We want a foldable camera quadcopter for people who fly on holidays and weekends and carry it in a day bag. Plan on 50,000 a year. Folded, it has to fit a case pocket of 210 × 160 × 95 mm. Ready to fly it must stay under 400 g, hover for 22 minutes on a charge, and still lift 1.5 times its weight at the battery's nominal voltage. It flies in dry weather, 0 to 40 °C, and people will drop it from table height, say 1 m.

The video has to be steady. The camera should look straight down and 30° up, and keep the horizon level when the aircraft leans 30° sideways. We need control out to 600 m and live video to 500 m, satellite positioning, and lights that show which way it points at dusk. The battery must come out without tools, go in only one way and charge from USB-C outside the aircraft. We'll also sell an obstacle sensor later. Its plug needs a 12 × 7 mm opening on top, covered when the sensor isn't fitted.

Parts and assembly together should cost us no more than 70 dollars. Most of that will go on motors, camera and electronics, so keep everything else cheap to make and quick to put together. How you build it and who makes it is up to you.

**Design reasoning**

**What 22 minutes and a day bag ask for**

I budget 351 g, a weight of 3.44 N. Two 2,200 mAh cells in series hold 7.4 V × 2.2 Ah = 16.3 Wh, so 22 minutes allows 44 W in hover. A larger pack would add to the heaviest single item, about 105 g.

The main structural load is full thrust, 1.9 N at each motor. On a 111 mm arm that is 0.21 N m at the hinge. A 1 m drop is harsher, and only a test will settle it.

**Getting four arms beside one body**

Open, the aircraft spans about 394 mm across its turning rotors, so fixed arms won't fit the pocket. The front arms fold rearward by 120° and the rear arms forward by 125°. Each pair then overlaps along the body's side.

With all arms at one height they would lie side by side. That adds about one 13.5 mm beam per side to a folded width of 137 mm, giving some 164 mm against the 160 allowed. So I put the front rotors 30 mm above the rear ones. The rear arms fold first. Their blades reach about 45 mm above the front feet, and the front arms' undersides pass at 48.5 mm.

The propellers must fold too. A rigid one in line with a folded front arm would stick out 82 mm past its motor and make the package about 257 mm long. Each rotor therefore has two blades on their own pivots, 6.2 mm off its axis, and rotation throws them straight. The blades are 76 mm long and pass the nose by about 3 mm, which limits their length.

**Hinges that open without a latch**

A lever latch on every arm means more parts, and a plain friction joint loosens with wear. I use a sprung detent. A 3 × 16 mm steel pin stands in a lug, and the arm's sleeve turns on it over the knuckle's full height. An acetal cam with two teeth drops into grooves for open and folded. The grooves run 6° past the stops, so the spring keeps pressing the arm against stops on the frame.

The spring has 1 mm wire, a 6.4 mm mean diameter and two active coils: 70,000 × 1⁴ / (8 × 6.4³ × 2) = 16.7 N/mm. Squeezed by 1.8 mm it gives 30 N, and about 27 N once it has lifted the arm through its 0.2 mm of play. Acting at the knuckle's 7.5 mm radius, 27 N holds the arm flat against 0.20 N m. That matches a front arm at full thrust and is just short of the rear arm's 0.21 N m before the arm's own weight helps. Any excess goes into the pin.

**Arms and rotors**

The arms are channels in PA6-GF30, closed underneath by screwed covers. Counting only the two 1.2 mm side walls at the 9.2 mm high root, 211 N mm over 34 mm³ is 6 MPa. The moist material bears about 100 MPa, so thrust doesn't break them; stiffness and drops decide the material. Carbon tubes with joints would be lighter, but they add parts and bonding that the cost aim doesn't allow.

Each motor gives 4.15 mN m per ampere. Hover at the heavier 400 g needs 11 mN m at 6,500 rpm against a rating of 13. Full thrust needs 22 mN m, which equals the peak rating, so it is for bursts. Diagonal rotors turn the same way, which lets the aircraft steer in yaw. That takes four blades of each hand.

**Keeping the camera still**

A camera fixed to the frame would take the rotors' shake, 108 Hz in hover. Two axes would leave every yaw twitch in the picture. I use three axes with three equal direct-drive motors, rated 3 mN m each. The controlled ranges are 90° down, 30° up, ±35° in roll and ±25° in yaw. The camera is about 2.7 mm nose-heavy, and 11 g at 2.7 mm is 0.3 mN m, a tenth of the rating.

The whole gimbal hangs on four hollow silicone dampers of about 0.7 N/mm. With some 35 g on them it rings near 45 Hz and should pass about a fifth of the hover shake. The roll and yaw axes sit 5 mm toward the pitch motor, through the centre of mass. On the other side the camera runs in a 5 × 8 × 2 bearing on a hollow pin that also passes its cable.

**Battery below, electronics above**

The frame is one PC-ABS moulding: a battery tunnel with a deck over it. The pack is 38 mm wide and slides in from the tail on rails between ramped guides. Two squeezed latches hold it. The port is wide only up to latch height, so an inverted pack stops before it reaches the contacts. A charging circuit and USB-C port sit in the pack's nose.

The motor and flight boards stand on the deck. Four motors at 5.3 A draw 21 A, so the motor board sits over the pack with short 18 AWG leads. Its back presses through a thermal pad on a finned aluminium sink, in air that enters at the front vents and leaves under the tail cover. The 2 W video module lies over slots in the belly. The satellite receiver is under the top shell and the compass is in the nose, away from the battery current.

**Wires that have to fold**

Each arm carries three motor wires and a lamp pair; the front arms add an aerial that hangs in the leg. Front wires rise through the hinge plate and arch freely to a clip. Rear wires leave by a window in the knuckle, and a keyhole in the deck grips them. The cables that cross the gimbal's roll axis make loose half turns round it.

**Making it at 50,000 a year**

The volume pays for moulds, and the cost aim rules out inserts and machined structure. Housings have 1.2 mm walls, draft, and cored holes for 1.7 mm thread-forming screws.

- Sunlit skins, hatch and buttons: ASA, moulded.
- Frame, belly, arm covers and gimbal: PC-ABS, moulded; the battery case is the flame-retardant grade.
- Arms, legs, hinge plates and blades: PA6-GF30, moulded.
- Lenses and light guide: clear PC, moulded. Reflectors: ABS, moulded and metallised. Hinge cams: acetal, moulded.
- Feet and dampers: silicone, pressed in moulds that their beads strip out of.
- Hinge pins and blade screws: cold headed. Springs are coiled, the heat sink is cut from an extrusion, the pivot pin is turned and the cell pad is die-cut.
- Circuit boards: FR4, with machine-placed parts.

Motors, cells, camera, positioning and video modules, bearing, connectors and standard screws are bought. One lamp board serves all six lamps, with a red LED for the rear arms and a white one for the rest.

**Assembly and repair**

Arms are built aside, then stacked with cam and spring on their upright pins: the front pair on the frame, the rear pair on the belly cover. The gimbal is assembled and tried on its own mount, then held by two screws. The video module's leads are plugged in before the belly closes. Boards go in from above, then the top shell and tail cover, screwed from below. Blades, hatch and battery come last.

One rear lamp lens serves both sides and fits its square opening four ways. Its upright face is set toward the tail before it is glued, and lighting the lamp shows a mistake.

For service the battery comes out first, because four of the upper shells' screws are reached through its bay. Changing a gimbal takes two screws, but the top and belly must come off to reach its leads.

**Check against the brief**

- Folded size: met, about 187 × 137 × 83 mm with the blades laid back, against 210 × 160 × 95 mm.
- Mass under 400 g: missed on present estimates, and to be tested. The budget is 351 g, but estimates by assembly add up to about 400 g. Housings, arms and modules have to lose at least 400 − 351 = 49 g between them, and thinner mouldings will have less in hand for the drop. Whether they can give up that much is still to be worked out part by part.
- 22 minutes: missed at that estimated mass. The rotors then take 4 × 4.8 V × 2.65 A = 51 W in hover, and the video, camera and positioning modules add 2.7 W. That draws 7.3 A, and 2.2 Ah / 7.3 A is 18 minutes. It is met only at 44 W, with no reserve. Back at 351 g, the rotors should fall to 51 × (351 / 400)^1.5 = 42 W. With the modules that gives 60 × 16.3 / 44.7 = 21.9 minutes, even if the cells yield their whole rated charge. Gimbal, lamps and controller take more, so it is still missed. The aircraft must lose more than those 49 g or get more efficient rotors, and a timed hover must then confirm it.
- Lift: met by calculation. At 7.4 V, 4 × 1.7 N is 1.7 times the weight of 400 g, where 1.5 is asked.
- Camera angles: met, 90° down, 30° up and ±35° in roll.
- Steady video, control and video range, 0 to 40 °C: to be tested.
- 1 m drop: to be tested. The dampers' grip and the gimbal's yaw arm are the doubtful places. If either fails, the dampers' beads or the arm's 8 mm wide bar must grow before the moulds are cut.
- Battery: met for removal without tools, one-way entry and USB-C. The charging circuit still has to be proved.
- Positioning: met, with a satellite receiver.
- Lights at dusk: to be tested. There are two white headlamps, a white lamp in each front arm and a red one in each rear arm. Through flush lenses the arm lamps would only shine down, and from far behind hardly any light would show. So the rear lenses stand 3.6 mm below the arm, and a face at 45° turns the light aft. Clear PC reflects whatever meets its surface at more than asin(1 / 1.585) = 39°, so that face needs no mirror. The open arm points 41° aft of sideways and the lens turns the light a further 45°, which leaves it 90 − 41 − 45 = 4° off dead aft. How far away the red can be seen needs a flight at dusk.
- Sensor opening: met, 12 × 7 mm under a snap hatch.
- 70 dollars: not costed. Moulded structure, screws straight into plastic, equal gimbal motors and the shared lamp board serve it. Prices for the bought and moulded parts and the assembly time still have to be added up before release.

The model below still has the heavy parts. The mass they have to lose holds up its release, because it changes the moulds and decides the flight time.

design.py (build123d, millimetres) builds the pieces and their assembly, and ends with product, the parts list, where each made piece names the folder of its shop programs. Its other words: bodies: what moves as one, the first standing still; joins: how the copies of a body hold; joints: a tree, each at 0 in the pose drawn; after: joints that move first; holds_by: the pair that keeps a setting, or hand, or load; stops: copies that meet at the end of a range; followers: pushed along until they touch; springs: their two ends; cables: drawn only; order: each copy with the way it comes from, and how far; show: about six seconds of the product at work; comes_out: pulls right out; limbs: a latch, tab or flap that bends as part of its piece; yearly: how many are made in a year; spec: the ratings, loads, sizes and flows of such a product; drives: what moves each axis; tools: tool points with their payload; balances: it walks, flies, swims or balances. Part 1 of 3:

FILE: design.py
"""Folding camera quadcopter: x to its left, y to its tail, z up. Arms and rotors are numbered front left, front right, rear left, rear right."""
import math
from functools import cache
from typing import NamedTuple

from build123d import *


# Mouldings and their screws
WALL, DRAFT, LEAST_DRAFT = 1.2, 1.0, 0.6
PLAY, LEAD_IN = 0.15, 0.3
SCREW, PILOT, PILOT_DRAFT, PILOT_DEEP, CLEAR, BOSS, HEAD_ROOM = 1.7, 1.4, 0.8, 4.7, 1.9, 4.0, 3.6  # thread-forming screws
FILLED_PILOT = 1.5  # in glass-filled nylon
CUP, CUP_SEAT, CUP_HIGH = 5.6, 1.6, 2.9  # sunk seat for a screw's head
PCB, PCB_HOLE, PCB_CORNER = 1.0, 2.0, 2.0

# Upper skin: y, crown z, deck edge x and z, ridge x and z, foot x, hollow of the wing between deck and ridge
SKIN = [(-122, 73.6, 18.0, 73.0, 27.5, 72.8, 30.4, 0.0), (-113, 76.3, 19.0, 75.7, 28.7, 76.0, 31.1, 0.2),
        (-104, 78.2, 19.6, 77.1, 29.6, 77.6, 31.8, 0.4), (-90, 80.3, 20.5, 78.5, 30.9, 78.5, 32.6, 0.5),
        (-72, 81.9, 21.0, 79.5, 32.2, 79.0, 33.7, 0.6), (-55, 82.6, 21.0, 80.0, 33.0, 78.8, 34.2, 0.6),
        (-47, 82.6, 21.0, 80.2, 32.4, 72.5, 33.3, 0.4), (-39, 82.5, 20.8, 80.3, 30.0, 64.5, 30.5, 0.3),
        (-29, 82.3, 20.5, 80.2, 27.0, 62.0, 27.3, 0.1), (-14, 81.7, 20.2, 79.5, 26.4, 62.3, 26.7, 0.0),
        (8, 80.0, 20.0, 78.1, 26.2, 63.6, 26.6, 0.0), (31, 77.6, 19.6, 76.0, 26.1, 65.3, 26.6, 0.0)]
SKIN_FOOT, SKIN_STEPS, RIDGE_BLEND = 52, 44, 2
SEAM_Z, SEAM_BEND, SEAM_RISE = 59.5, -30, 0.06  # between frame and top shell: level ahead of SEAM_BEND, rising behind it
NOSE_SEAM, NOSE_SEAM_Z, NOSE_SEAM_LEAN = [(16, -111), (25, -105.5), (30.5, -99.6), (38, -90), (0, -113.3)], 78, 0.25
TAIL_SEAM = 29
SCOOP_X, SCOOP_Y, SCOOP_Z, SCOOP_TILT, SCOOP_WALL = 14.4, -98, 74.8, 4, [(0, 0), (2, 0.2), (9, 7)]  # wall: height, flare
GILL, GILL_PITCH, GILL_LOW, GILL_DEEP = [(20.7, 0), (27, 16.5), (27, 21), (20.7, 7)], 10, 66.8, 0.8
CHEEK = ((20.0, 10, 77.9), (0.916, 0.02, 0.4))  # the sloping flank that carries the gills
HATCH_X, HATCH_Y, HATCH_R, WELL_Z = 14.2, (-47, -7.5), 3, 76.2
HATCH_SLOT = (-32, -22)  # at each side: the hook ahead, and behind it a free edge for a fingernail
HOOK_Y, HOOK_WIDE, HOOK_THICK, BARB, BARB_RELEASE = -29, 3.5, 1.1, 0.35, 35  # the last: of the catching face to the pull
SENSOR_PORT = (-6, 6, -17, -10)  # over the obstacle sensor's socket

# Nose: side profiles (y, z) at x = 0, beside the mouth, at the lamps and beyond them
NOSE = [(0, [(-119, 74), (-116, 68), (-116.5, 65), (-105, 57.8)]), (13, [(-118.3, 74), (-115.5, 68), (-116, 64.5), (-105, 57.6)]),
        (19, [(-117.3, 74), (-117, 68), (-116.5, 61.5), (-105, 57)]), (38, [(-115, 74), (-114.7, 68), (-114, 61), (-105, 57)])]
NOSE_BEVELS = [((24.2, -109.4, 75.6), (0.46, -0.59, 0.66)), ((8, -118.6, 73.8), (0.04, -0.72, 0.69))]  # along the brow: a point and the normal
LAMP_X, LAMP_Y, LAMP_Z = 25.6, -108, 67.3  # on the nose's corner, which stands at 45 degrees
LAMP_D, BEZEL, LAMP_FLANGE, LAMP_BACK, LAMP_SEAT = 11.6, 1.6, 0.7, 2.2, 7  # the last two: depths of the lens and of the lamp board
LAMP_BOARD, LAMP_REACH = (-6, 11, -4.5, 4.5), 7  # about its screw; from the screw to the LED
TONGUE_X, TONGUE_END, NOSE_SCREWS = 7.5, -92.7, [(4, -94.8), (-4, -94.8)]
COMPASS, COMPASS_Z = (-6, 6, -110, -99), 63.35  # taped to the tongue, far from the battery's current

# Tail
TAIL_TOP, TAIL_FALL, TAIL_EDGE = 76.2, 0.1, 19.6
TRAY_X, TRAY_END, TRAY_Z = 10.3, 55, 74.4  # the sunk field between the buttons
RING_AT, RING_D, RING_Z, RING_TILT = (17, 37.7), 14.6, 77.4, 4
BUTTON_D, BUTTON_Z, BUTTON_STOP, BUTTON_TRAVEL = 10.8, 76.0, 75.0, 0.25
BUTTON_FLANGE = BUTTON_STOP - 1.4  # its underside; 0.4 of air over it keeps the switch released
BUMP_AT, BUMP_R, BUMP_Z = (19.4, 52.7), 7.4, 67.7
STATUS_AT, STATUS_Z, STATUS_LED = (6, 51), 72.5, (2, 37)
LIGHT_D, LIGHT_BEND, LIGHT_RUN, LIGHT_COLLAR = 1.5, 2, 68.2, (3, 70.4, 71.3)  # the guide from the LED to that window
TAIL_VENTS, TAIL_VENT_W = (3, 8, 13), 3  # the cooling air leaves here
SWITCH_W, SWITCH_H, SWITCH_BODY, SWITCH_KNOB = 4.5, 5, 3.2, 2.5  # tactile switch 4.5 x 4.5 x 5
KNOB_GRIP = 1.3  # how far a button is pushed over its switch's knob

# Frame
BELLY_Z, SPLIT_Z, WAIST_Z = 18, 21.8, 47
DECK_LOW, DECK_Z, BOARD_Z = 56, 57.2, 62
HULL_X, HULL_Y, HULL_R, HULL_STEP = 26.7, (-38.5, 59), 6.5, 20
WAIST_END, FLANK, GUSSET_Y = 13, (-1, 49.5, 0.45), (42, 47.5)  # the recesses that the folded arms lie in; ribs on the sponsons
PRY_NOTCH = (-1.5, 1.5, 1)  # in the rim, for a blade that lifts the top shell: from y, to y, depth
TUNNEL_X, TUNNEL_FRONT, TUNNEL_R, TUNNEL_IN = 22.4, -43.2, 4, 20.9
BAY_END, PORT_X = 55.4, 22.8  # inner face of the tail wall; the battery's port in it
TROUGH_X = (22, 24.8)  # cable ways beside the tunnel
FLOOR = [(32.0, -97), (33.2, -80), (33.9, -60), (20, -60), (20, -41)]
SHOULDER = [(19.8, -61), (22, -61), (26.5, -64.2), (31.8, -64.2), (31.8, -50), (29.6, -38), (19.8, -38)]
BAY_X, BAY_Y, LUG_THICK, HINGE_BOSS = 21.2, (-59.7, -38.4), 2.7, 8  # round a front knuckle; the boss over each pin
SPONSON = [(21, 19.7), (37, 24.3, 3), (40.4, 29, 4), (40.4, 47, 4), (37, 53.5, 3), (21, 55.5)]
SPONSON_TOP = [(21, 36), (25, 37, 3), (27.5, 40, 4), (27.5, 48, 4), (25, 51, 3), (21, 51.5)]
SPONSON_Z, NOTCH_Y = (31.4, 33.4, 37.6, 44), (28.3, 48.5)
VENT_X, VENT_W, VENT_TOP = (4, 8.5, 13, 17.5), 2, 37
DECK_WINDOWS = [(-10, 10, -40.6, -31), (-15, -2, -12, -3), (2, 15, -12, -3)]  # the first lets the cooling air in
WIRE_GRIP, WIRE_SLOT = (22.4, 24, 28.6, 32), (21.3, 24.6, 31.2, 43.4)  # a keyhole in the deck: a rear arm's plugs pass, its wires are gripped
NOSE_OPENING, MOUNT_SCREWS, MOUNT_EAR = (-22, 22, -92.5, -62.5), [(27, -80), (-27, -80)], (20, 30, 5)  # for the gimbal; ear: from, to, half width
GUIDE_Y, GUIDE_RIB_Y, GUIDE_RAMP, PACK_STOP_X = (12, 44.3), -13, (1.4, 5.4), 13.5  # the battery's side guides, their lead-in, and its end stops
POST_D, SHELL_POST_Z, TAIL_POST_Z = 6.2, 70, 67
SHELL_SCREWS = [(27.4, -70), (-27.4, -70), (18.5, 2), (-18.5, 2)]
TAIL_SCREWS = [(18.5, 52), (-18.5, 52)]
BELLY_SCREWS = [(s * x, y, z) for x, y, z in ((14.5, -37, 44), (26.6, 25.6, SPLIT_Z), (27.6, 52, SPLIT_Z)) for s in (1, -1)]  # z: of the joint
BELLY = [(22.05, -42.85, 4), (22.05, 20), (30, 22.3, 2), (38, 31.5, 5), (41, 38.5, 5), (37.5, 45.5, 5), (32.2, 54.5, 3), (24.5, 59, 5)]
RAIL_X, RAIL_START, ACCESS = 15.9, -35, 3.8  # the last: holes for the driver under the shell's screws
BELLY_KEYS = [(25.4, 48.8), (24.5, 25.6)]  # ends of the ribs that brace the frame behind the rear arms' stops
BELLY_LUG = 13  # under each rear hinge; it runs into the rim
BELLY_VENTS = [(x, y) for x in (-7.5, -2.5, 2.5, 7.5) for y in (-12, 0, 12)]  # about the video module

# Boards and modules: x0, x1, y0, y1 and screws
FLIGHT_BOARD, FLIGHT_SCREWS = (-23.5, 23.5, -36, -2), [(s * 18.5, y) for s in (1, -1) for y in (-32.5, -5.5)]
MOTOR_BOARD, MOTOR_BOARD_SCREWS = (-23.5, 23.5, 5.5, 48.5), [(s * 19.5, y) for s in (1, -1) for y in (8.2, 45.8)]
SINK, SINK_Y, SINK_FINS, SINK_WALL, SINK_PAD = (25, 4), 27, 9, 1, 1  # heat sink under the motor drivers: side and height
GPS_BOARD, GPS_SCREWS, GPS_Z, PATCH = (-14.5, 14.5, 1, 25), [(12, 13), (-12, 13)], 71.3, 18
VIDEO_BOARD, VIDEO_HOLES, VIDEO_Y, VIDEO_Z = (-15, 15, -23, 23), [(s * 12, t * 20) for s in (1, -1) for t in (1, -1)], 34.6, 23.9
VIDEO_SCREWS, CARD_SLOT = [(x, VIDEO_Y + y) for x, y in VIDEO_HOLES], (12.5, 1.8)  # in the tail, for a microSD card 11 x 1
CARD_DISH = 2.2  # the slot flares so far all round, for a fingertip
PLUG_X, PLUG_DEEP = 6.5, 6.4
PLUG_EAR, BLADE_X = 1.5, (-4.5, -1.5, 1.5, 4.5)

# Battery
PACK_X, PACK_Y, PACK_Z, PACK_SPLIT = 19, (-20.7, 60), (31.7, 55.7), 44
CELL, CELL_Y, CELL_Z = (34, 66, 9.6), -9.5, PACK_Z[0] + WALL
PACK_BOARD, PACK_BOARD_Y, SOCKET_HIGH = (-16.5, 16.5, -10.5, 9.5), PACK_Y[0] + 7, 6
USB_PORT, USB_DOWN = (9.6, 4.5), 2  # for a USB-C receptacle 8.94 x 3.26, whose middle lies so far under the weld
CHARGE_LED, CHARGE_WINDOW = (8.2, -0.8), 1.6  # on the battery board, and its square window in the tray's rim
LATCH_X, LATCH_Y, LATCH_Z = (20.5, 22.6), (38.5, 62.3), 36
LATCH_BARB, LATCH_PLAY, LATCH_SWING = 0.8, 0.4, 4.3
PACK_CORNER, KEY_HIGH = 3, 1.5  # ribs in the corners stand proud, and locate the lid for welding
PLUG_SCREWS = [(s * 9, PACK_Y[0] - PLUG_DEEP / 2) for s in (1, -1)]


# Arms. Each lies along +X from its hinge with its ridge toward +Y; z counts from the underside of its knuckle.
class Arm(NamedTuple):
    hinge: tuple  # x, y, z of the left one
    angle: float  # of the left one, open
    fold: float
    length: float
    sole: float  # underside of the beam
    pod: tuple  # underside and top of the motor pod
    eave: float
    ridge: float
    rise: tuple  # where the roof starts at the eave and at the ridge, and where it reaches its height


FRONT = Arm((31.5, -49, 48.5), -36, 120, 106, 0, (0, 7.5), 11, 15, (13, 27, 32))
REAR = Arm((33, 38.5, 22), 41, -125, 111, -3, (-7, 4), 9.7, 12.3, (14, 21, 26))
ARM_W, ARM_OFFSET, ROOT_H = 13.5, 4, 9.2
KNUCKLE_D, POD_D, POD_BLEND = 15, 22.2, 5
ROOF_END, ROOF_SLOPE, SOLE_DROP, POD_DROP = 17.5, 0.55, (22, 29), (22, 18)
COVER_START, COVER_SCREWS, POD_SCREW = 9, (15, 35, 68), 14.8
ARM_LAMP, ARM_LAMP_Z, ARM_LENS = 48, 6.2, (9, 4)
TAIL_LENS = (4, 3.6, 0.5)  # the rear arms' square lens: side, how far it stands below the arm, corner
PIN_D, PIN_L, PIN_SUNK, HINGE_PLAY = 3, 16, (3.5, 3), 0.2  # how far the pin reaches under the front and the rear knuckle
PIN_KNURL, KNUCKLE_ROOF, STOP_RIB_ANGLE = 2.6, 1.2, -58
PIN_PLAY, SLEEVE_D, POCKET_D, POCKET_WALL = 0.1, 4.7, 7.9, 0.9  # the sleeve bears on the pin over the knuckle's whole height
WINDOW_ANGLE, WINDOW_W, WIRE_D = (170, 156), (5.4, 3.4), 0.8  # where the wires leave the front and the rear knuckle
CAM_D, CAM_BORE, CAM_Z, CAM_KEY = 7.7, 5, (0.3, 1.9), (4.75, 4.2, 4.9)  # two opposed keys: reach, width and top
TOOTH_H, TOOTH_ROOT, TOOTH_LAND, TOOTH_FLANK = 1, 3.1, 4, 20  # a tooth under each key: inner radius; degrees of half its tip and of a flank
OVERRUN = 6  # the grooves run on so many degrees past the stops, so the spring holds the arm against them
SPRING_D, SPRING_WIRE, SPRING_COILS = 7.4, 1, 2  # 27 N: it holds the arm open with 0.08 N m before friction, and flat against 0.2 N m
SPRING_FREE, SPRING_L = 7.9, ROOT_H - KNUCKLE_ROOF - CAM_Z[1]
EAR, EAR_Z = [(-19.5, -10.4, 2), (-2, -11.8, 2), (2.5, -11.5, 3), (6.6, -7, 3)], (57.9, 60.3, 62)
EAR_SCREWS, EAR_POST, EAR_SEAT = [(-13, 6), (-13, -6)], 5.4, 63.2
EAR_OPENING, EAR_CLIP = (-8.4, -0.4, -7, 7), (-16.4, 2.3)  # the wires rise through it to their clip: x and gap
LEG_ANGLE, LEG_TOP, LEG_TIP, LEG_SCREW_R, LEG_SCREW_ANGLE = -51, (2.6, 11, 6), (3.4, 9.2, 3.5), 6.7, 111  # sections: from, to, half width
LEG_RIB, LEG_RIB_THICK, LEG_RIB_HIGH, LEDGE_ANGLE = ((-7.3, 2.4), (3.6, 3.6)), 2.2, 4.4, 19  # brace the leg's spigot on its disc
LEG_MOUTH, SPIGOT_HALF = (3.8, 8.55, -3.3, 3.3), 5
COLLAR_R, COLLAR_HALF, COLLAR_Z = 12.9, 6.6, (-2.2, 3)
FOOT_H, FOOT_STEM = 1.5, 2.6

# Motors and propellers
BELL_D, BELL_Z, MOTOR_BASE = 22, (0.5, 10.9), (17, 3)
STATOR, MOTOR_SHAFT, MOTOR_BEARING = (15, 3), 2, (5, 2.5)
MOTOR_PCD, MOTOR_SCREW, MOTOR_PITCH = 12, 2, 0.4
LEAD_R, LEAD_ANGLE = 6.5, 160
PIVOT_R, HUB_D, HUB_H, HUB_SEAT = 6.2, 8, 6.6, 5
HUB_WAIST, PIVOT_D, PIVOT_HEAD, PIVOT_THREAD = 4, 3.6, (5.2, 1.3), 2.6
BLADE = [(2, 2.6, -2.6, 20, 2.2, 4.0), (6, 4.0, -4.2, 25, 1.8, 4.1), (13, 7.4, -6.6, 24, 1.6, 4.3), (22, 8.3, -9.0, 19.5, 1.5, 4.5),
         (36, 7.2, -10.7, 14.5, 1.4, 4.9), (50, 6.0, -10.2, 11, 1.3, 5.3), (64, 4.2, -7.4, 9, 1.2, 5.7), (76, 2.4, -3.2, 7.5, 1.1, 6.0)]
BLADE_LAND = 0.9  # the edges' thickness
CAMBER, BLADE_KEY = 0.035, (1.5, 1)  # the last: hexagon socket of the screw, and its depth
BLADE_RANGE = (-132, 130)  # of the anticlockwise blade: there it meets the other blade's hub
ROTOR_ANGLES, BLADE_SWINGS = (56, 131, 127, 57), ((0, 0), (-1, 7), (0, 0), (0, 0))

# Gimbal, about the point of its pitch axis in the middle of the camera
GIMBAL, YAW_Y = (0, -87, 32.5), 7
ROLL_X = 5  # the roll and yaw axes lie toward the pitch motor, through the centre of mass
CAMERA = [(-13.5, 12, 8, 3.2), (-7, 14.4, 10.2, 3.6), (5.2, 14.7, 10.5, 3.6), (8.5, 14.2, 7.6, 3.6)]  # y, half width, half height, corner
CAMERA_SPLIT = CAMERA[2][0]
LENS_X, LENS_D, BADGE = -4, 8.4, (2, 10.5, -1.2, 1.2)
SENSOR_Y, SENSOR_SCREWS, CAMERA_SCREWS = -4.5, [(4.2, 3.8), (4.2, -3.8)], [(10.3, 5), (-10.3, -5)]
CAMERA_WEB = (9.8, 14, 2, 5)  # (x, z): joins the upper screw's boss to the shaft's socket and the wall
YOKE_X, YOKE_R, YOKE_END = (15, 16.5, 23), 10.2, 15
YOKE_H, YOKE_STEP, CROSSBAR_Y = 8, 2.6, 13.2
WING, CAP_D = (19.8, 24, 5.6), 9.4  # the yoke's wing: from x, to y, from z
PAN_D, PAN_FLANGE, PAN_DEEP, PAN_SHAFT, PAN_FLAT, PAN_END, PAN_EARS = 13, (15.6, 0.6), 4.3, 3.5, 1.25, 9.9, [(8.4, 3.8), (8.4, -3.8)]  # gimbal motors
PITCH_FACE, ROLL_FACE, YAW_FACE = 20.8, 24.7, 35.3  # where their flanges bear
NECK_X, BAR_X, BAR_Z = 7.2, 4, (17, 20.5)
ROLL_CUP, ROLL_END, HUB, SEAT_PLAY = 9.3, 27, 6.6, 0.1
ROLL_SEAT, ROLL_WEB = 16.4, (3.8, 6.8, 4, 10)  # the roll motor's seat is one with its cup, and webs (x, z) join its bosses to the neck
NECK_RIB = (3, 3.8, 9.8, 19.8)  # (x, z): two ribs inside the neck carry the bar's root down to those bosses
YAW_RIB, YAW_STOP = (6.3, 1.6), 35  # the hub's rib meets the plate's lugs before the cables are taut
IDLER, IDLER_FLOOR, IDLER_X = (5, 8, 2), 12.4, (16.2, 17.5, 19.6)  # bearing MR85 in the camera; floor, pin's boss and rim of the yoke's slim side
PITCH_LUG, PITCH_STOP = (2, 1.4, 11.8), (11.4, 4, 5.5)  # half width, length, top; tip, underside, top: they meet 36 degrees above level
YOKE_CLIP, NECK_CLIP, CLIP_HIGH, CLIP_GAP = (9.6, -4.5), (5.7, 14), 3.8, 1  # hold the cables' loops round the roll axis
DAMPERS = [(s * 17, t * 7.5) for s in (1, -1) for t in (1, -1)]  # about the plate's middle
DAMPER_NECK, DAMPER_BORE, DAMPER_D, DAMPER_H, DAMPER_WALL = 5.4, 4.2, 9, 5, 0.5
GIMBAL_BOARD, GIMBAL_BOARD_SCREWS, GIMBAL_BOARD_Z = (-19, 19, -12, 12), [(15.5, 0), (-15.5, 0)], 71  # about the plate's middle
PLATE_AT, PLATE_Z, MOUNT_SLOT = (0, GIMBAL[1] + YAW_Y), DECK_Z + DAMPER_H, (8, 14.5)  # slot for the yaw hub and the cables: radius and rear end


# ---------------------------------------------------------------- drafted features

def tan(degrees):
    return math.tan(math.radians(degrees))


def polar(r, degrees, about=(0, 0)):
    return about[0] + r * math.cos(math.radians(degrees)), about[1] + r * math.sin(math.radians(degrees))


def rect(x0, x1, y0, y1):
    return [(x0, y0), (x1, y0), (x1, y1), (x0, y1)]


def both(half):
    """A half outline and its mirror image in x."""
    return [*half, *[(-p[0], *p[1:]) for p in reversed(half)]]


def pair(*solids):
    return [s for solid in solids for s in (solid, solid.mirror(Plane.YZ))]


def corners(points, inset):
    """Each corner of a polygon whose sides have moved in by inset, with the ways in and out, and 1 if it is convex or -1."""
    flat = [Vector(p[0], p[1]) for p in points]
    turn = math.copysign(1, sum(a.cross(b).Z for a, b in zip(flat, flat[1:] + flat[:1])))
    for before, p, after in zip(flat[-1:] + flat, flat, flat[1:] + flat[:1]):
        a, b = (p - before).normalized(), (after - p).normalized()
        yield p + Vector(-a.Y - b.Y, a.X + b.X) * (turn * inset / (1 + a.dot(b))), a, b, math.copysign(1, turn * a.cross(b).Z)


def ring(points, z, inset=0.0, r=0.0):
    """A closed outline at height z. Corners have the radius r, or their own as a third number."""
    marks = []
    for given, (p, a, b, convex) in zip(points, corners(points, inset)):
        p, radius = p + Vector(0, 0, z), given[2] if len(given) > 2 else r
        if radius:
            radius, half = max(radius - convex * inset, 0.3), math.radians(a.get_angle(b)) / 2
            reach = radius * math.tan(half)
            marks.append((p - a * reach, p + (b - a).normalized() * radius * (1 / math.cos(half) - 1), p + b * reach))
        else:
            marks.append((p,))
    edges = []
    for mark, following in zip(marks, marks[1:] + marks[:1]):
        if len(mark) > 1:
            edges.append(Edge.make_three_point_arc(*mark))
        edges.append(Edge.make_line(mark[-1], following[0]))
    return Wire(edges)


def stack(*wires, on=Plane.XY):
    """A ruled loft through outlines."""
    return Solid.make_loft([on * wire for wire in wires], ruled=True)


def prism(points, z0, z1, inset=0.0, r=0.0, draft=DRAFT, on=Plane.XY):
    """An outline extruded from z0 to z1, narrowing by the draft as it goes."""
    return stack(ring(points, z0, inset, r), ring(points, z1, inset + abs(z1 - z0) * tan(draft), r), on=on)


def block(x0, x1, y0, y1, z0, z1, r=0.0, draft=0.0):
    return prism(rect(x0, x1, y0, y1), z0, z1, r=r, draft=draft)


def along_x(points, x0, x1, inset=0.0, r=0.0, draft=0.0):
    """A prism of an outline in (y, z)."""
    return prism(points, x0, x1, inset, r, draft, Plane.YZ)


def along_y(points, y0, y1, inset=0.0, r=0.0, draft=0.0):
    """A prism of an outline in (x, z)."""
    return prism(points, -y0, -y1, inset, r, draft, Plane.XZ)


def rod(d, z0, z1, at=(0, 0), draft=0.0, on=Plane.XY):
    """A cylinder from z0 to z1, or with draft a cone that narrows toward z1."""
    base, high = Plane((at[0], at[1], z0), x_dir=(1, 0, 0), z_dir=(0, 0, z1 - z0)), abs(z1 - z0)
    return on.location * (Solid.make_cone(d / 2, d / 2 - high * tan(draft), high, base) if draft else Solid.make_cylinder(d / 2, high, base))


def rod_x(d, x0, x1, at=(0, 0), draft=0.0):
    return rod(d, x0, x1, at, draft, Plane.YZ)


def rod_y(d, y0, y1, at=(0, 0), draft=0.0):
    return rod(d, -y0, -y1, at, draft, Plane.XZ)


def post(d, root, tip, at=(0, 0), on=Plane.XY):
    """A boss of diameter d at its tip, drafted from its root."""
    return rod(d, tip, root, at, -DRAFT, on)


def pilot(mouth, floor, at=(0, 0), on=Plane.XY, d=PILOT):
    """A cored hole for a thread-forming screw."""
    return rod(d, mouth, floor, at, PILOT_DRAFT, on)


def lead_in(d, mouth, way, at=(0, 0), on=Plane.XY):
    """The chamfer of a bore that runs from its mouth up (way 1) or down (-1)."""
    return rod(d + 2 * LEAD_IN, mouth, mouth + way * (LEAD_IN + 0.1), at, 45, on)


def clip(gap, high, long=2.6):
    """Two lugs on z = 0 that pinch a cable which runs along Y between them."""
    return pair(block(gap / 2, gap / 2 + 1.1, -long / 2, long / 2, -0.3, high, draft=LEAST_DRAFT))


def behind(solid, point, normal, inset=0.0):
    """What lies behind a plane, which has moved back by inset."""
    normal = Vector(normal).normalized()
    return solid.split(Plane(Vector(point) - normal * inset, z_dir=normal), Keep.BOTTOM)


def one(shape):
    """The solid that a boolean leaves."""
    return max(shape.solids(), key=lambda s: s.volume)


def even(rows, count):
    """Rows at even steps of their first number, on curves through the given rows that never overshoot them."""
    rates = [[(v - u) / (b[0] - a[0]) for u, v in zip(a, b)] for a, b in zip(rows, rows[1:])]
    slopes = [rates[0], *([2 * p * q / (p + q) if p * q > 0 else 0 for p, q in zip(a, b)] for a, b in zip(rates, rates[1:])), rates[-1]]
    out = []
    for i in range(count):
        s = rows[0][0] + (rows[-1][0] - rows[0][0]) * i / (count - 1)
        k = max(j for j in range(len(rows) - 1) if rows[j][0] <= s)
        h = rows[k + 1][0] - rows[k][0]
        t = (s - rows[k][0]) / h
        out.append([(1 + 2 * t) * (1 - t) ** 2 * a + t * (1 - t) ** 2 * h * p + t * t * (3 - 2 * t) * b + t * t * (t - 1) * h * q
                    for a, b, p, q in zip(rows[k], rows[k + 1], slopes[k], slopes[k + 1])])
    return out


# ---------------------------------------------------------------- top shell, nose and tail
# Each *_form(inset) is a piece's outer body at 0 and the room inside it at WALL.

@cache
def skin(inset=0.0):
    """The sculpted top: a crowned deck, two wings that fall away into the flanks, and the sides, which blend into them."""
    rows, sections = even(SKIN, SKIN_STEPS), []
    for before, (y, crown, xd, zd, xw, zw, xs, hollow), after in zip(rows[:1] + rows, rows, rows[1:] + rows[-1:]):
        fall = (after[5] - before[5]) / (after[0] - before[0])
        outline = [(0, 2 * crown - zd), (xd, zd), (xw, zw), (xs, SKIN_FOOT), (0, SKIN_FOOT)]
        _, deck, ridge, foot, _ = [Vector(p.X, y, p.Y) for p, *_ in corners(outline, inset)]
        ridge, foot = ridge - Vector(0, 0, inset * (math.hypot(1, fall) - 1) / 2), Vector(foot.X, y, SKIN_FOOT - inset)
        side = Vector(foot.X - (ridge.Z - foot.Z) * 0.55 * tan(DRAFT), y, foot.Z + (ridge.Z - foot.Z) * 0.55)
        wing = (deck + ridge) / 2 + (deck - ridge).normalized().cross(Vector(0, 1, 0)) * 2 * hollow
        low, high = (ridge + (p - ridge).normalized() * (RIDGE_BLEND - inset) for p in (side, wing))
        left = [foot, side, low, ridge, high, wing, deck]
        knots = [*left, Vector(0, y, 2 * (crown - inset) - deck.Z), *[Vector(-p.X, y, p.Z) for p in reversed(left)]]
        sections.append(Wire([*[Edge.make_bezier(*knots[k:k + 3]) for k in range(0, len(knots) - 1, 2)], Edge.make_line(knots[-1], knots[0])]))
    return Solid.make_loft(sections)


def seam_z(y):
    return SEAM_Z + SEAM_RISE * max(y - SEAM_BEND, 0)


def under_seam(lift=0.0):
    return along_x([(-200, -20), (150, -20), (150, seam_z(150) + lift), (SEAM_BEND, SEAM_Z + lift), (-200, SEAM_Z + lift)], -100, 100)


def nose_zone(shift=0.0):
    """All that lies ahead of the seam between nose cap and top shell."""
    *side, middle = NOSE_SEAM
    lean = Vector(0, NOSE_SEAM_LEAN, -1)
    top = [Vector(x, y + shift, NOSE_SEAM_Z) - lean * 40 for x, y in [*[(-x, y) for x, y in reversed(side)], middle, *side]]
    far = [top[-1], top[-1] + Vector(60, 0), top[-1] + Vector(60, -100), top[0] + Vector(-60, -100), top[0] + Vector(-60, 0), top[0]]
    return Solid.extrude(Face(Wire([Edge.make_spline(top), *[Edge.make_line(a, b) for a, b in zip(far, far[1:])]])), lean * 90)


def tail_zone():
    """All that lies behind the top shell's rear edge."""
    return along_x([(TAIL_SEAM + 0.2, 40), (90, 40), (90, 100), (TAIL_SEAM - 0.45, 100)], -40, 40)


def ahead_of_tail():
    return along_x([(TAIL_SEAM - 0.1, 40), (0, 40), (0, 100), (TAIL_SEAM + 0.55, 100)], -40, 40)


def hatch_outline():
    return rect(-HATCH_X, HATCH_X, *HATCH_Y)


@cache
def top_form(inset=0.0):
    mouth = rect(-SCOOP_X, SCOOP_X, -30, 0)
    scoop = stack(*[ring(mouth, z - inset, -flare - inset * 0.9, 0.8) for z, flare in SCOOP_WALL])
    gills = [behind(prism([(x, y + k * GILL_PITCH) for x, y in GILL], GILL_LOW - inset, 85, -inset, 0.6, -2), CHEEK[0], -Vector(CHEEK[1]), -GILL_DEEP - inset)
             for k in (0, 1)]
    with BuildPart() as form:
        add(skin(inset))
        add([Pos(0, SCOOP_Y, SCOOP_Z) * Rot(-SCOOP_TILT, 0, 0) * scoop, *pair(*gills)], mode=Mode.SUBTRACT)
        add(prism(hatch_outline(), WELL_Z - inset, 90, -inset, HATCH_R, -DRAFT), mode=Mode.SUBTRACT)  # the hatch's well
    return form.part.solid()


def ear_outline():
    return [*EAR, *[(x, -y, r) for x, y, r in reversed(EAR)]]


def ear_notches():
    x, y, _ = FRONT.hinge
    return pair(block(x - 8, x + 12, y + EAR[1][1] - PLAY, y - EAR[1][1] + PLAY, SKIN_FOOT - 4, EAR_Z[2] + PLAY, draft=LEAST_DRAFT))


def hook_windows():
    return pair(block(HATCH_X - 4, HATCH_X - 1.3, HOOK_Y - HOOK_WIDE / 2 - 0.3, HOOK_Y + HOOK_WIDE / 2 + 0.3, WELL_Z - 2, WELL_Z + 1))


@cache
def make_top_shell():
    bosses = [(p, SHELL_POST_Z) for p in SHELL_SCREWS] + [(p, GPS_Z + PCB) for p in GPS_SCREWS]
    with BuildPart() as room:
        add(top_form(WALL))
        add([post(BOSS, 85, z, p) for p, z in bosses], mode=Mode.SUBTRACT)
        add(block(-HATCH_X, HATCH_X, TAIL_SEAM - 1.5, 40, 85, TRAY_Z - WALL, draft=DRAFT), mode=Mode.SUBTRACT)  # the step down to the tail's field
    with BuildPart() as shell:
        add(top_form())
        add(room.part, mode=Mode.SUBTRACT)
        add([under_seam(), nose_zone(PLAY / 2), tail_zone()], mode=Mode.SUBTRACT)
        add([*ear_notches(), *hook_windows(), block(*SENSOR_PORT, WELL_Z - 2, WELL_Z + 1, r=1)], mode=Mode.SUBTRACT)
        add([pilot(z, 77.2, p) for p, z in bosses], mode=Mode.SUBTRACT)
    return shell.part


HOOK_X, HOOK_CATCH = HATCH_X - 1.4, WELL_Z - WALL + 0.05
BARB_X = HOOK_X + 0.1 + BARB
BARB_Z = HOOK_CATCH - (BARB_X - HOOK_X) / tan(BARB_RELEASE)


def hatch_slots():
    side = [(HOOK_X - 0.16, 90), (HOOK_X, HOOK_CATCH), (BARB_X, BARB_Z), (HATCH_X + 1, BARB_Z), (HATCH_X + 1, 90)]
    return pair(one(along_y(side, *HATCH_Y) & block(0, 20, *HATCH_SLOT, BARB_Z - 1, 91, draft=-LEAST_DRAFT)))


@cache
def make_hatch():
    """Flush lid of the obstacle sensor's socket. A fingernail in a side slot lifts it by its free edge, and the sloping barbs let go."""
    tip = BARB_Z - 1.6
    hook = [(HOOK_X - HOOK_THICK - 0.05, 81), (HOOK_X - HOOK_THICK + 0.05, tip), (HOOK_X - 0.15, tip), (BARB_X, BARB_Z - 0.3), (BARB_X, 81)]
    with BuildPart() as room:
        add(prism(hatch_outline(), WELL_Z - 1, 90, WALL + PLAY, HATCH_R, LEAST_DRAFT))
        add(skin(WALL), mode=Mode.INTERSECT)
    with BuildPart() as hatch:
        add(prism(hatch_outline(), WELL_Z, 90, PLAY, HATCH_R, LEAST_DRAFT))
        add(skin(), mode=Mode.INTERSECT)
        add(room.part, mode=Mode.SUBTRACT)
        add(pair(along_y(hook, HOOK_Y - HOOK_WIDE / 2, HOOK_Y + HOOK_WIDE / 2) & block(0, 20, HOOK_Y - HOOK_WIDE / 2, HOOK_Y + HOOK_WIDE / 2, 80.6, tip - 1,
                                                                                       draft=LEAST_DRAFT)))
        add(hatch_slots(), mode=Mode.SUBTRACT)
    return hatch.part


# Each headlamp's frame: z = 0 on the nose's corner, +Z along its beam, +X away from the nose's middle
LAMP_ON = [Plane((s * LAMP_X, LAMP_Y, LAMP_Z), x_dir=(s, 1, 0), z_dir=(s, -1, 0)) for s in (1, -1)]


@cache
def nose_form(inset=0.0):
    profiles = [(-x, p) for x, p in reversed(NOSE[1:])] + NOSE
    front = stack(*[ring([(-80, 90), (p[0][0], 90), *p, (FLOOR[0][1], DECK_LOW), (-80, DECK_LOW - 0.3)], x, inset) for x, p in profiles], on=Plane.YZ)
    for s, on in zip((1, -1), LAMP_ON):
        front = behind(behind(front, on.origin, on.z_dir, inset), (s * FLOOR[0][0], FLOOR[0][1], SEAM_Z), (s * 0.76, -0.08, -0.65), inset)
        for (x, y, z), (nx, ny, nz) in NOSE_BEVELS:
            front = behind(front, (s * x, y, z), (s * nx, ny, nz), inset)
    return one(skin(inset) & front)


def nose_room():
    """The nose cap's share of the body: ahead of its seam, and the chin as far as the frame's floor."""
    chin = FLOOR[0][1] - PLAY
    with BuildPart() as room:
        add([nose_zone(-PLAY / 2), block(-60, 60, -160, chin, 25, SEAM_Z), block(-20, 20, -120, chin, SEAM_Z - 1, 66)])
        add(block(-60, 60, chin, -70, 20, SEAM_Z), mode=Mode.SUBTRACT)
    return room.part.solid()


@cache
def make_nose_cap():
    tongue = along_y(rect(-TONGUE_X, TONGUE_X, BOARD_Z, BOARD_Z + WALL), TONGUE_END, -120, draft=-LEAST_DRAFT / 1.2)
    with BuildPart() as room:
        add(nose_form(WALL))
        add([tongue, *pair(along_y(rect(COMPASS[1] + PLAY, TONGUE_X - 0.2, BOARD_Z + 0.5, BOARD_Z + WALL + PCB), COMPASS[3], -120, draft=-LEAST_DRAFT / 1.2))],
            mode=Mode.SUBTRACT)  # the ribs locate the compass
    with BuildPart() as cap:
        add(nose_form())
        add([rod(LAMP_D + 2 * BEZEL, -0.3, 0.4, draft=20, on=on) for on in LAMP_ON])
        add(room.part, mode=Mode.SUBTRACT)
        add(nose_room() + block(-12, 12, -118, -85, BOARD_Z - 1, BOARD_Z + 3), mode=Mode.INTERSECT)
        add([rod(LAMP_D, -WALL, 1, on=on) for on in LAMP_ON], mode=Mode.SUBTRACT)
        add([block(x - CLEAR / 2, x + CLEAR / 2, y - CLEAR / 2, y + 9, BOARD_Z - 1, BOARD_Z + 3, r=0.9) for x, y in NOSE_SCREWS], mode=Mode.SUBTRACT)
    return cap.part


@cache
def make_lamp_lens():
    """A shallow dome with a flange that lies behind the nose's wall."""
    r, flange = LAMP_D / 2 - 0.05, LAMP_D / 2 + LAMP_FLANGE
    with BuildPart() as lens:
        with BuildSketch(Plane.XZ):
            with BuildLine():
                Polyline((r, 0.3), (r, -WALL), (flange, -WALL), (flange, -LAMP_BACK), (r - 1.1, -LAMP_BACK), (r - 1.1, -0.8))
                TangentArc((0, 0.2), (r - 1.1, -0.8), tangent=(1, 0))
                Line((0, 0.2), (0, 1.5))
                TangentArc((0, 1.5), (r, 0.3), tangent=(1, 0))
            make_face()
        revolve(axis=Axis.Z)
    return lens.part


@cache
def make_reflector():
    """A mirrored cone behind the lens, with a boss for the lamp board's screw."""
    r, mouth, throat = LAMP_D / 2 + LAMP_FLANGE, LAMP_D / 2 - 1.1, 2.6
    with BuildPart() as reflector:
        with BuildSketch(Plane.XZ):
            Polygon((mouth, -LAMP_BACK), (r, -LAMP_BACK), (r, -LAMP_BACK - 1), (mouth + 0.7, -LAMP_BACK - 1), (throat + 1.2, -LAMP_SEAT),
                    (throat, -LAMP_SEAT), align=None)
        revolve(axis=Axis.Z)
        add([post(BOSS - 0.4, -LAMP_BACK, -LAMP_SEAT, (-LAMP_REACH, 0)),
             block(1 - LAMP_REACH, -mouth - 0.2, -0.5, 0.5, -LAMP_BACK, 0.5 - LAMP_SEAT, draft=LEAST_DRAFT)])
        add(pilot(-LAMP_SEAT, -LAMP_BACK, (-LAMP_REACH, 0)), mode=Mode.SUBTRACT)
    return reflector.part


def hull_outline(front=HULL_Y[0]):
    return both([(HULL_X, front), (HULL_X, HULL_Y[1], HULL_R)])


def hull(top, inset=0.0, front=HULL_Y[0]):
    return prism(hull_outline(front), SPLIT_Z, top, inset, draft=LEAST_DRAFT)


def dome(r, z0, z, at):
    """A drafted column from z0 that ends in a half ball about height z."""
    foot = r + (z - z0) * tan(DRAFT)
    line = [(0, 0, z + r), (0, 0, z0), (foot, 0, z0), (r, 0, z)]
    edges = [*[Edge.make_line(a, b) for a, b in zip(line, line[1:])], Edge.make_three_point_arc(line[-1], (r * 0.6, 0, z + r * 0.8), line[0])]
    return Pos(*at) * Rot(0, 0, 225) * Solid.revolve(Face(Wire(edges)), 360, Axis.Z)


@cache
def tail_form(inset=0.0):
    body = behind(hull(90, inset - 0.1, TAIL_SEAM - 8), (0, TAIL_SEAM, TAIL_TOP), (0, TAIL_FALL, 1), inset)
    for s in (1, -1):
        body = behind(body, (s * TAIL_EDGE, TAIL_SEAM, TAIL_TOP), (s * 0.86, 0, 0.51), inset)
    body = behind(body, (0, HULL_Y[1], BUMP_Z + 1), (0, 1, 0.6), inset)
    field = Pos(0, TAIL_SEAM, TRAY_Z) * Rot(-math.degrees(TAIL_FALL) * 0.8, 0,
                                            0) * block(-TRAY_X - inset, TRAY_X + inset, -12, TRAY_END - TAIL_SEAM + inset, -inset, 9, r=1, draft=-12)
    tower = rod(RING_D - 2 * inset, RING_Z + 1, 55, RING_AT, -DRAFT)
    tower = behind(tower, (*RING_AT, BUTTON_STOP + WALL - inset), (0, 0, 1)) if inset else behind(tower, (*RING_AT, RING_Z), (tan(RING_TILT), 0, 1))
    with BuildPart() as form:
        add(body)
        add(field, mode=Mode.SUBTRACT)
        add(pair(tower, dome(BUMP_R - inset, 55, BUMP_Z, BUMP_AT)))
    return form.part.solid()


@cache
def make_tail_cover():
    with BuildPart() as room:
        add(tail_form(WALL))
        add([post(BOSS, 80, TAIL_POST_Z, p) for p in TAIL_SCREWS], mode=Mode.SUBTRACT)
    with BuildPart() as cover:
        add(tail_form())
        add(room.part, mode=Mode.SUBTRACT)
        add([under_seam(), ahead_of_tail()], mode=Mode.SUBTRACT)
        add([*pair(rod(BUTTON_D + 0.4, BUTTON_STOP - 0.5, 80, RING_AT)), rod(LIGHT_D + 0.1, 68, 80, STATUS_AT)], mode=Mode.SUBTRACT)
        add([pilot(TAIL_POST_Z, TAIL_POST_Z + PILOT_DEEP, p) for p in TAIL_SCREWS], mode=Mode.SUBTRACT)
    return cover.part


@cache
def make_button():
    """Pushed onto its switch's knob, whose top is z = 0."""
    foot, knob = BOARD_Z + PCB + SWITCH_H, SWITCH_KNOB / 2 - 0.04
    stop, top = BUTTON_FLANGE + 1 - foot, BUTTON_Z - foot
    with BuildPart() as button:
        with BuildSketch(Plane.XZ):
            Polygon((0, 0), (knob, 0), (knob, 0.2 - KNOB_GRIP), (knob + 0.2, -KNOB_GRIP), (knob + WALL, -KNOB_GRIP), (knob + WALL + 0.1, top - WALL),
                    (BUTTON_D / 2 - 1, top - WALL), (BUTTON_D / 2 - 1, stop - 1), (BUTTON_D / 2 + 0.6, stop - 1), (BUTTON_D / 2 + 0.6, stop),
                    (BUTTON_D / 2, stop), (BUTTON_D / 2, top - 0.2), (BUTTON_D / 2 - 0.2, top), (0, top), align=None)
        revolve(axis=Axis.Z)
        add(rod(2 * knob - 0.7, 0, top - WALL, draft=LEAST_DRAFT), mode=Mode.SUBTRACT)
    return button.part


LIGHT_REACH = math.dist(STATUS_AT, STATUS_LED)


@cache
def make_light_guide():
    """A bent clear rod, about the status window's axis; the LED lies toward +X."""
    collar, low, high = LIGHT_COLLAR
    with BuildPart() as guide:
        with BuildLine() as way:
            FilletPolyline((0, 0, STATUS_Z), (0, 0, LIGHT_RUN), (LIGHT_REACH, 0, LIGHT_RUN), (LIGHT_REACH, 0, BOARD_Z + PCB + 1.2), radius=LIGHT_BEND)
        with BuildSketch(Plane.XY.offset(STATUS_Z)):
            Circle(LIGHT_D / 2)
        sweep(path=way.line)
        add(rod(collar, low, high))
    return guide.part


# ---------------------------------------------------------------- frame, hinges and belly

def teeth(wider=0.0):
    """The detent's two teeth on the X axis, or with wider (degrees) their grooves; z = 0 is the knuckle's underside.
    The flanks are radial, so they bear over their whole width."""
    tip, reach = -TOOTH_H * (1 + wider / TOOTH_FLANK), CAM_KEY[0]
    room = 0.2 * bool(wider)

    def sector(half, z):
        return ring([polar(2, -half), polar(reach + 1.5, -half), polar(reach + 1.5, half), polar(2, half)], z)

    root = TOOTH_LAND + TOOTH_FLANK + wider
    band = rod(2 * (reach + room), -2, 1) - rod(2 * (TOOTH_ROOT - room), -2, 1)
    return pair(one(stack(sector(TOOTH_LAND, tip), sector(root, 0), sector(root, CAM_Z[0] + 0.1)) & band))


def lug_cuts(arm, sunk):
    """The pin's hole and the grooves for open and folded, in the lug under a left arm."""
    past = math.copysign(OVERRUN, arm.fold)
    grooves = [Pos(*arm.hinge) * Rot(0, 0, angle) * groove for angle in (arm.angle - past, arm.angle + arm.fold + past) for groove in teeth(OVERRUN)]
    return [*grooves, rod(PIN_D - 0.02, arm.hinge[2], arm.hinge[2] - sunk, arm.hinge)]


def beam_outline(arm):
    near, far = ARM_W / 2 - ARM_OFFSET, -ARM_W / 2 - ARM_OFFSET
    return [(-1, near), (-1, 0.4 - KNUCKLE_D / 2), (KNUCKLE_D / 2, far), (arm.length, far), (arm.length, near)]


def stop_line(arm, folded, z, *ys):
    """Points of the face by which a left arm meets the frame at height z: its heel when open, its side when folded."""
    inset = (z - arm.hinge[2] - arm.pod[0] + 2) * tan(LEAST_DRAFT) - 0.1
    turned = [Vector(p.X, p.Y * math.copysign(1, arm.fold)).rotate(Axis.Z, arm.angle + folded * arm.fold) + Vector(arm.hinge)
              for p, *_ in corners(beam_outline(arm), inset)]
    a, b = (turned[0], turned[4]) if folded else turned[1:3]
    return [(a.X + (b.X - a.X) * (y - a.Y) / (b.Y - a.Y), y) for y in ys]


def sponson(inset=0.0):
    low, edge, bevel, top = SPONSON_Z
    return stack(ring(SPONSON, SPLIT_Z - inset, inset), ring(SPONSON, edge - inset / 4, inset + 0.2), ring(SPONSON, bevel - inset * 0.8, inset * 0.8 + 2.6),
                 ring(SPONSON_TOP, top - inset * 1.1, inset / 2)) & block(HULL_X - 3, 50, 0, 70, 0, 60)


def nose_floor(inset=0.0):
    """The nose's underside, with a bevelled rim."""
    side = FLOOR[:3]
    low = [(x - 3 - inset / 2, y) for x, y in side]
    return stack(*[ring(both([(x, y - inset * (y == side[0][1])) for x, y in outline] + FLOOR[3:]), z) for outline, z in
                   ((low, DECK_LOW + inset), ([(x - inset, y) for x, y in side], SEAM_Z + inset / 4))])


def tunnel(inset=0.0):
    return prism(both([(TUNNEL_X, TUNNEL_FRONT, TUNNEL_R), (TUNNEL_X, HULL_STEP + 3)]), DECK_Z, SPLIT_Z, inset, draft=LEAST_DRAFT)


def tunnel_room():
    """The battery's bay, open downward and to the tail."""
    front = prism(both([(TUNNEL_IN, TUNNEL_FRONT + 1.5, TUNNEL_R - 1.2), (TUNNEL_IN, HULL_STEP + 6)]), SPLIT_Z - 1, DECK_LOW, draft=LEAST_DRAFT)
    back = prism(rect(WALL - HULL_X, HULL_X - WALL, HULL_STEP + WALL, BAY_END + 0.25), SPLIT_Z - 1, DECK_LOW, r=1.5, draft=LEAST_DRAFT)
    # The port is wide only as high as the latches, so a battery that is upside down stops short of the contacts
    ports = [prism(rect(-x, x, BAY_END - 5, 70), SPLIT_Z - 1, top, draft=LEAST_DRAFT)
             for x, top in ((PORT_X + 0.25, PACK_SPLIT + 0.6), (PACK_X + 0.7, DECK_LOW))]
    return [front, back, *ports]


def waist(grow=0.0):
    """The recess under the flanks that takes the folded rear arms."""
    return along_x([(-60, 10), (HULL_STEP + 0.3, 10), (HULL_STEP, SPONSON_Z[0]), (WAIST_END, WAIST_Z), (-60, WAIST_Z)], -40, 40, -grow)


def top_pockets():
    """Cable troughs and the front arms' bays, open upward."""
    trough = one(prism(rect(*TROUGH_X, BAY_Y[1] + 1.8, HULL_STEP - 0.2), DECK_Z, WAIST_Z - 8, draft=LEAST_DRAFT) - waist(WALL))
    lug = FRONT.hinge[2] - HINGE_PLAY
    bay = [(BAY_X, BAY_Y[0]), *stop_line(FRONT, False, lug, BAY_Y[0], BAY_Y[0] - 3.2), (45, -73.5), (45, BAY_Y[1]), (BAY_X, BAY_Y[1])]
    return pair(trough, prism(bay, lug, 66, draft=-LEAST_DRAFT))


def ear_recesses():
    y, half = FRONT.hinge[1], 0.3 - EAR[1][1]
    return pair(block(TUNNEL_X, 45, y - half, y + half, EAR_Z[0] - 0.1, 66))


def under_sponson():
    """Where a rear arm swings."""
    start, end = stop_line(REAR, True, SPONSON_Z[0], 15, NOTCH_Y[0])
    return prism([start, (70, 15), (70, 65), (20, 65), (20, NOTCH_Y[0]), end], SPONSON_Z[0], 15, draft=-LEAST_DRAFT)


def arm_stops():
    """Buttresses on the left side: behind the front arm when it is folded, and behind the rear arm when it is open."""
    wall = HULL_X - WALL + 0.2
    front = prism([(wall - 0.5, BAY_Y[1] - 0.2), *stop_line(FRONT, True, WAIST_Z + 1.5, BAY_Y[1] - 0.2, BAY_Y[1] + 3), (wall - 0.5, BAY_Y[1] + 9.5)],
                  WAIST_Z, 61, draft=LEAST_DRAFT)
    heel = [(wall, NOTCH_Y[1] + 0.5), *stop_line(REAR, False, SPLIT_Z, NOTCH_Y[1] + 0.5, NOTCH_Y[1] + 3.4), (29.6, 53.9), (wall, 54.3)]
    rear = prism(heel, SPLIT_Z, SPONSON_Z[3], draft=-LEAST_DRAFT) & one(sponson(WALL / 2) + block(0, 50, 0, 70, SPLIT_Z, SPONSON_Z[0]))
    return [front, one(rear)]


def plug_pilots():
    return [pilot(DECK_Z, DECK_Z - PILOT_DEEP, p) for p in PLUG_SCREWS]


def mount_pilots():
    return [pilot(DECK_LOW, DECK_LOW + PILOT_DEEP, p) for p in MOUNT_SCREWS]

def pack_guides():
    """On the left side, each with a ramp toward the tail: a wall over the latch's way, and a rib beside the battery's nose."""
    x, (start, end), (flare, ramp), wall = PACK_X + 0.3, GUIDE_Y, GUIDE_RAMP, TUNNEL_IN + 0.6
    long = [(x, start), (wall, start), (wall, HULL_STEP + WALL), (x + WALL, HULL_STEP + 3), (x + WALL, end), (x + WALL + flare, end + ramp),
            (x + flare, end + ramp), (x, end)]
    rib = [(x, GUIDE_RIB_Y - 0.8), (wall, GUIDE_RIB_Y - 0.8), (wall, GUIDE_RIB_Y + 0.8 + ramp * (wall - x) / flare - 1), (wall - 0.25, GUIDE_RIB_Y + 0.8 + ramp * (wall - x) / flare - 1),
           (x, GUIDE_RIB_Y + 0.8)]
    return [prism(outline, DECK_LOW + 0.5, PACK_SPLIT + 1, draft=LEAST_DRAFT) for outline in (long, rib)]


def knuckle_notches():
    return pair(block(TUNNEL_X + 1, HULL_X + 2, *NOTCH_Y, SPLIT_Z - 1, SPONSON_Z[0] + 3, draft=LEAST_DRAFT))


def vents():
    return pair(*[block(x - VENT_W / 2, x + VENT_W / 2, TUNNEL_FRONT - 1, TUNNEL_FRONT + 3.5, SPLIT_Z - 1, VENT_TOP, draft=LEAST_DRAFT) for x in VENT_X])


EAR_POSTS = [(s * (FRONT.hinge[0] + x), FRONT.hinge[1] + y) for s in (1, -1) for x, y in EAR_SCREWS]
DAMPER_AT = [(x, PLATE_AT[1] + y) for x, y in DAMPERS]
HOLLOW_POSTS = [(p, SHELL_POST_Z) for p in SHELL_SCREWS] + [(p, TAIL_POST_Z) for p in TAIL_SCREWS]


@cache
def make_frame():
    (fx, fy, fz), (rx, ry, rz) = FRONT.hinge, REAR.hinge
    lug, studs = fz - HINGE_PLAY, FLIGHT_SCREWS + MOTOR_BOARD_SCREWS + NOSE_SCREWS
    (x0, y0), (x1, y1) = stop_line(REAR, True, SPONSON_Z[0], 20, NOTCH_Y[0] - 0.2)
    with BuildPart() as hollow:
        add(sponson(WALL))
        add(post(HINGE_BOSS, 50, SPONSON_Z[0], (rx, ry)), mode=Mode.SUBTRACT)
        add([Pos(rx, ry) * Rot(0, 0, angle) * block(0, 12.5, -0.5, 0.5, SPONSON_Z[0] + 0.3, 46, draft=-LEAST_DRAFT) for angle in (0, 110)],
            mode=Mode.SUBTRACT)
        stop = [(x0 - WALL, y0), (x0 + 0.1, y0), (x1 + 0.1, y1), (HULL_X, y1), (HULL_X, y1 - 1.6), (x1 - WALL, y1 - 1.6)]
        add(prism(stop, SPLIT_Z - 2, 46, draft=-LEAST_DRAFT), mode=Mode.SUBTRACT)  # meets the folded arm
    with BuildPart() as fork:  # over a rear arm's knuckle
        add(sponson())
        add(hollow.part, mode=Mode.SUBTRACT)
        add(under_sponson(), mode=Mode.SUBTRACT)
        add([rod(PIN_D + 0.05, SPONSON_Z[0], rz - PIN_SUNK[1] + PIN_L + 0.1, (rx, ry)), lead_in(PIN_D + 0.05, SPONSON_Z[0], 1, (rx, ry))], mode=Mode.SUBTRACT)
    with BuildPart() as frame:
        add(hull(70))
        add([waist(), *pair(block(HULL_X - 0.3 - FLANK[2], 30, -45, FLANK[0], FLANK[1], 70, draft=-LEAST_DRAFT))], mode=Mode.SUBTRACT)
        add(pair(*[stack(ring(rect(HULL_X - 1, HULL_X + 1.6, y - 1.8, y + 1.8), 42), ring(rect(HULL_X - 1, HULL_X - 0.5, y - 0.3, y + 0.3), 53))
                   for y in GUSSET_Y]))
        add([tunnel(), nose_floor(), *pair(prism(SHOULDER, DECK_Z, lug - LUG_THICK + 0.1, draft=LEAST_DRAFT), fork.part.solid())])
        add(pair(rod(KNUCKLE_D + 0.4, lug, lug - LUG_THICK, (fx, fy)), post(HINGE_BOSS - 0.6, lug - 1, fz - PIN_SUNK[0] - 0.9, (fx, fy)),
                 block(fx - 3, fx, BAY_Y[0] - 2.4, fy, lug - 1, fz - PIN_SUNK[0] - 0.7, draft=LEAST_DRAFT),  # keel from the pin to the open stop
                 block(SHOULDER[0][0] + 0.2, fx - 2, SHOULDER[0][1] + 0.2, SHOULDER[0][1] + 1.4, WAIST_Z + 0.5, WAIST_Z - 2.2)))
        add(pair(*arm_stops()))
        add(under_seam(), mode=Mode.INTERSECT)
        add([nose_floor(WALL), prism(both([(TROUGH_X[1], -61), (TROUGH_X[1], HULL_Y[1] - 1.8, HULL_R - 1.8)]), DECK_Z, 70, draft=-LEAST_DRAFT)],
            mode=Mode.SUBTRACT)
        add([*top_pockets(), *ear_recesses()], mode=Mode.SUBTRACT)
        add(pair(block(TROUGH_X[1] - 0.5, 30, *PRY_NOTCH[:2], seam_z(0) - PRY_NOTCH[2], 70, draft=-DRAFT)), mode=Mode.SUBTRACT)
        add([*tunnel_room(), *knuckle_notches(), *vents()], mode=Mode.SUBTRACT)
        # bosses, posts and the battery's guides
        add([post(BOSS, DECK_Z - 0.5, BOARD_Z, p) for p in studs] + [post(BOSS, DECK_LOW + 0.5, DECK_Z - PILOT_DEEP, p) for p in PLUG_SCREWS])
        add([post(BOSS, DECK_Z - 0.5, DECK_LOW + PILOT_DEEP, p) for p in MOUNT_SCREWS])
        add([Pos(0, SINK_Y) * Rot(0, 0, 90 * k) * block(SINK[0] / 2 + PLAY, SINK[0] / 2 + PLAY + 1, -2, 2, DECK_Z - 0.3, DECK_Z + 1.2, draft=DRAFT)
             for k in range(4)])  # locate the heat sink
        add([post(EAR_POST, DECK_Z - 0.5, BOARD_Z, p) for p in EAR_POSTS] + pair(post(2, DECK_Z - 0.5, BOARD_Z, RING_AT)))  # the last: under the switches
        add([post(POST_D - 0.3, DECK_Z - 0.5, z, p) for p, z in HOLLOW_POSTS])
        inside = one(hull(DECK_Z, WALL / 2).fuse(*pair(sponson(WALL / 2))))
        add([one(post(BOSS, DECK_LOW + 0.5, z, (x, y)) & inside) if z == SPLIT_Z else post(BOSS, DECK_LOW + 0.5, z, (x, y)) for x, y, z in BELLY_SCREWS[:4]])
        add(pair(block(PACK_STOP_X, TUNNEL_IN + 0.5, PACK_Y[0] - 1.4, PACK_Y[0], PACK_SPLIT, DECK_LOW + 0.5, draft=-LEAST_DRAFT)))
        add(pair(*pack_guides()))
        # holes
        add([pilot(BOARD_Z, BOARD_Z - PILOT_DEEP, p) for p in studs + EAR_POSTS] + plug_pilots() + mount_pilots(), mode=Mode.SUBTRACT)
        add([rod(HEAD_ROOM, z - WALL, DECK_LOW - 0.5, p, -LEAST_DRAFT) for p, z in HOLLOW_POSTS] + [rod(CLEAR, z - 2, z, p) for p, z in HOLLOW_POSTS],
            mode=Mode.SUBTRACT)
        add([pilot(z, z + PILOT_DEEP, (x, y)) for x, y, z in BELLY_SCREWS], mode=Mode.SUBTRACT)
        add([block(*NOSE_OPENING, DECK_LOW, DECK_Z, r=2.5), block(-PLUG_X - PLAY, PLUG_X + PLAY, PACK_Y[0] - PLUG_DEEP - PLAY, PACK_Y[0] + 5, DECK_LOW, DECK_Z)],
            mode=Mode.SUBTRACT)
        add(pair(*[block(x - TAIL_VENT_W / 2, x + TAIL_VENT_W / 2, BAY_END, HULL_Y[1] + 1, DECK_Z + 0.8, 70, draft=-DRAFT) for x in TAIL_VENTS]), mode=Mode.SUBTRACT)
        add([block(*w, DECK_LOW, DECK_Z, r=1.5) for w in DECK_WINDOWS] + pair(*[block(*w, DECK_LOW, DECK_Z, r=0.7) for w in (WIRE_GRIP, WIRE_SLOT)]), mode=Mode.SUBTRACT)
        for cut in lug_cuts(FRONT, PIN_SUNK[0]):
            add(pair(cut), mode=Mode.SUBTRACT)
    return frame.part


def ear_form(inset=0.0):
    low, edge, top = EAR_Z
    body = stack(ring(ear_outline(), low - inset, inset), ring(ear_outline(), edge - inset / 2, inset + 0.05),
                 ring(ear_outline(), top - inset, inset + 1.1 - inset / 2))
    return one(body.fuse(*[rod(EAR_POST + 2.9 - 2 * inset, low - inset, EAR_SEAT - inset, p, DRAFT) for p in EAR_SCREWS]))


def ear_opening(grow=0.0):
    return one(prism(rect(*EAR_OPENING), EAR_Z[0] - 1, EAR_SEAT + 1, -grow, 2, LEAST_DRAFT) - post(HINGE_BOSS - 2 * grow, 65, EAR_Z[0] - 2))


@cache
def make_hinge_plate():
    """Upper bearing of a front hinge; its outer end is the ear on the body's side, its inner end stands on the deck. The arm's wires rise
    through it beside the pin and arch over to its clip, so a fold only sways them. About the pin, +X outward."""
    tail = EAR[0][0]
    with BuildPart() as room:
        add(ear_form(WALL))
        add([post(HINGE_BOSS, 65, EAR_Z[0]), prism(rect(*EAR_OPENING), EAR_Z[0] + 0.5, 65, -1, 2, -LEAST_DRAFT)], mode=Mode.SUBTRACT)
        add([Rot(0, 0, angle) * block(0, 15, -0.45, 0.45, EAR_Z[0] + 0.5, 62) for angle in (-60, 60)], mode=Mode.SUBTRACT)
    with BuildPart() as plate:
        add(ear_form())
        add([room.part, ear_opening()], mode=Mode.SUBTRACT)
        add(block(tail + 0.05, tail + WALL - 0.05, -8, 8, DECK_Z, EAR_Z[0] + 0.2))
        add([Pos(EAR_CLIP[0], 0, EAR_Z[2]) * Rot(0, 0, 90) * lug for lug in clip(EAR_CLIP[1], 2.8)])
        add([rod(PIN_D + 0.05, EAR_Z[0], FRONT.hinge[2] - PIN_SUNK[0] + PIN_L + 0.1), lead_in(PIN_D + 0.05, EAR_Z[0], 1)], mode=Mode.SUBTRACT)
        add([rod(CLEAR, BOARD_Z - 1, 65, p) for p in EAR_SCREWS], mode=Mode.SUBTRACT)
    return plate.part


def belly_form(inset=0.0):
    outline = both(BELLY)
    return stack(ring(outline, SPLIT_Z + inset, inset), ring(outline, SPLIT_Z - 1.5 + inset / 2, inset + 0.05), ring(outline, BELLY_Z + inset, inset / 2 + 1.5))
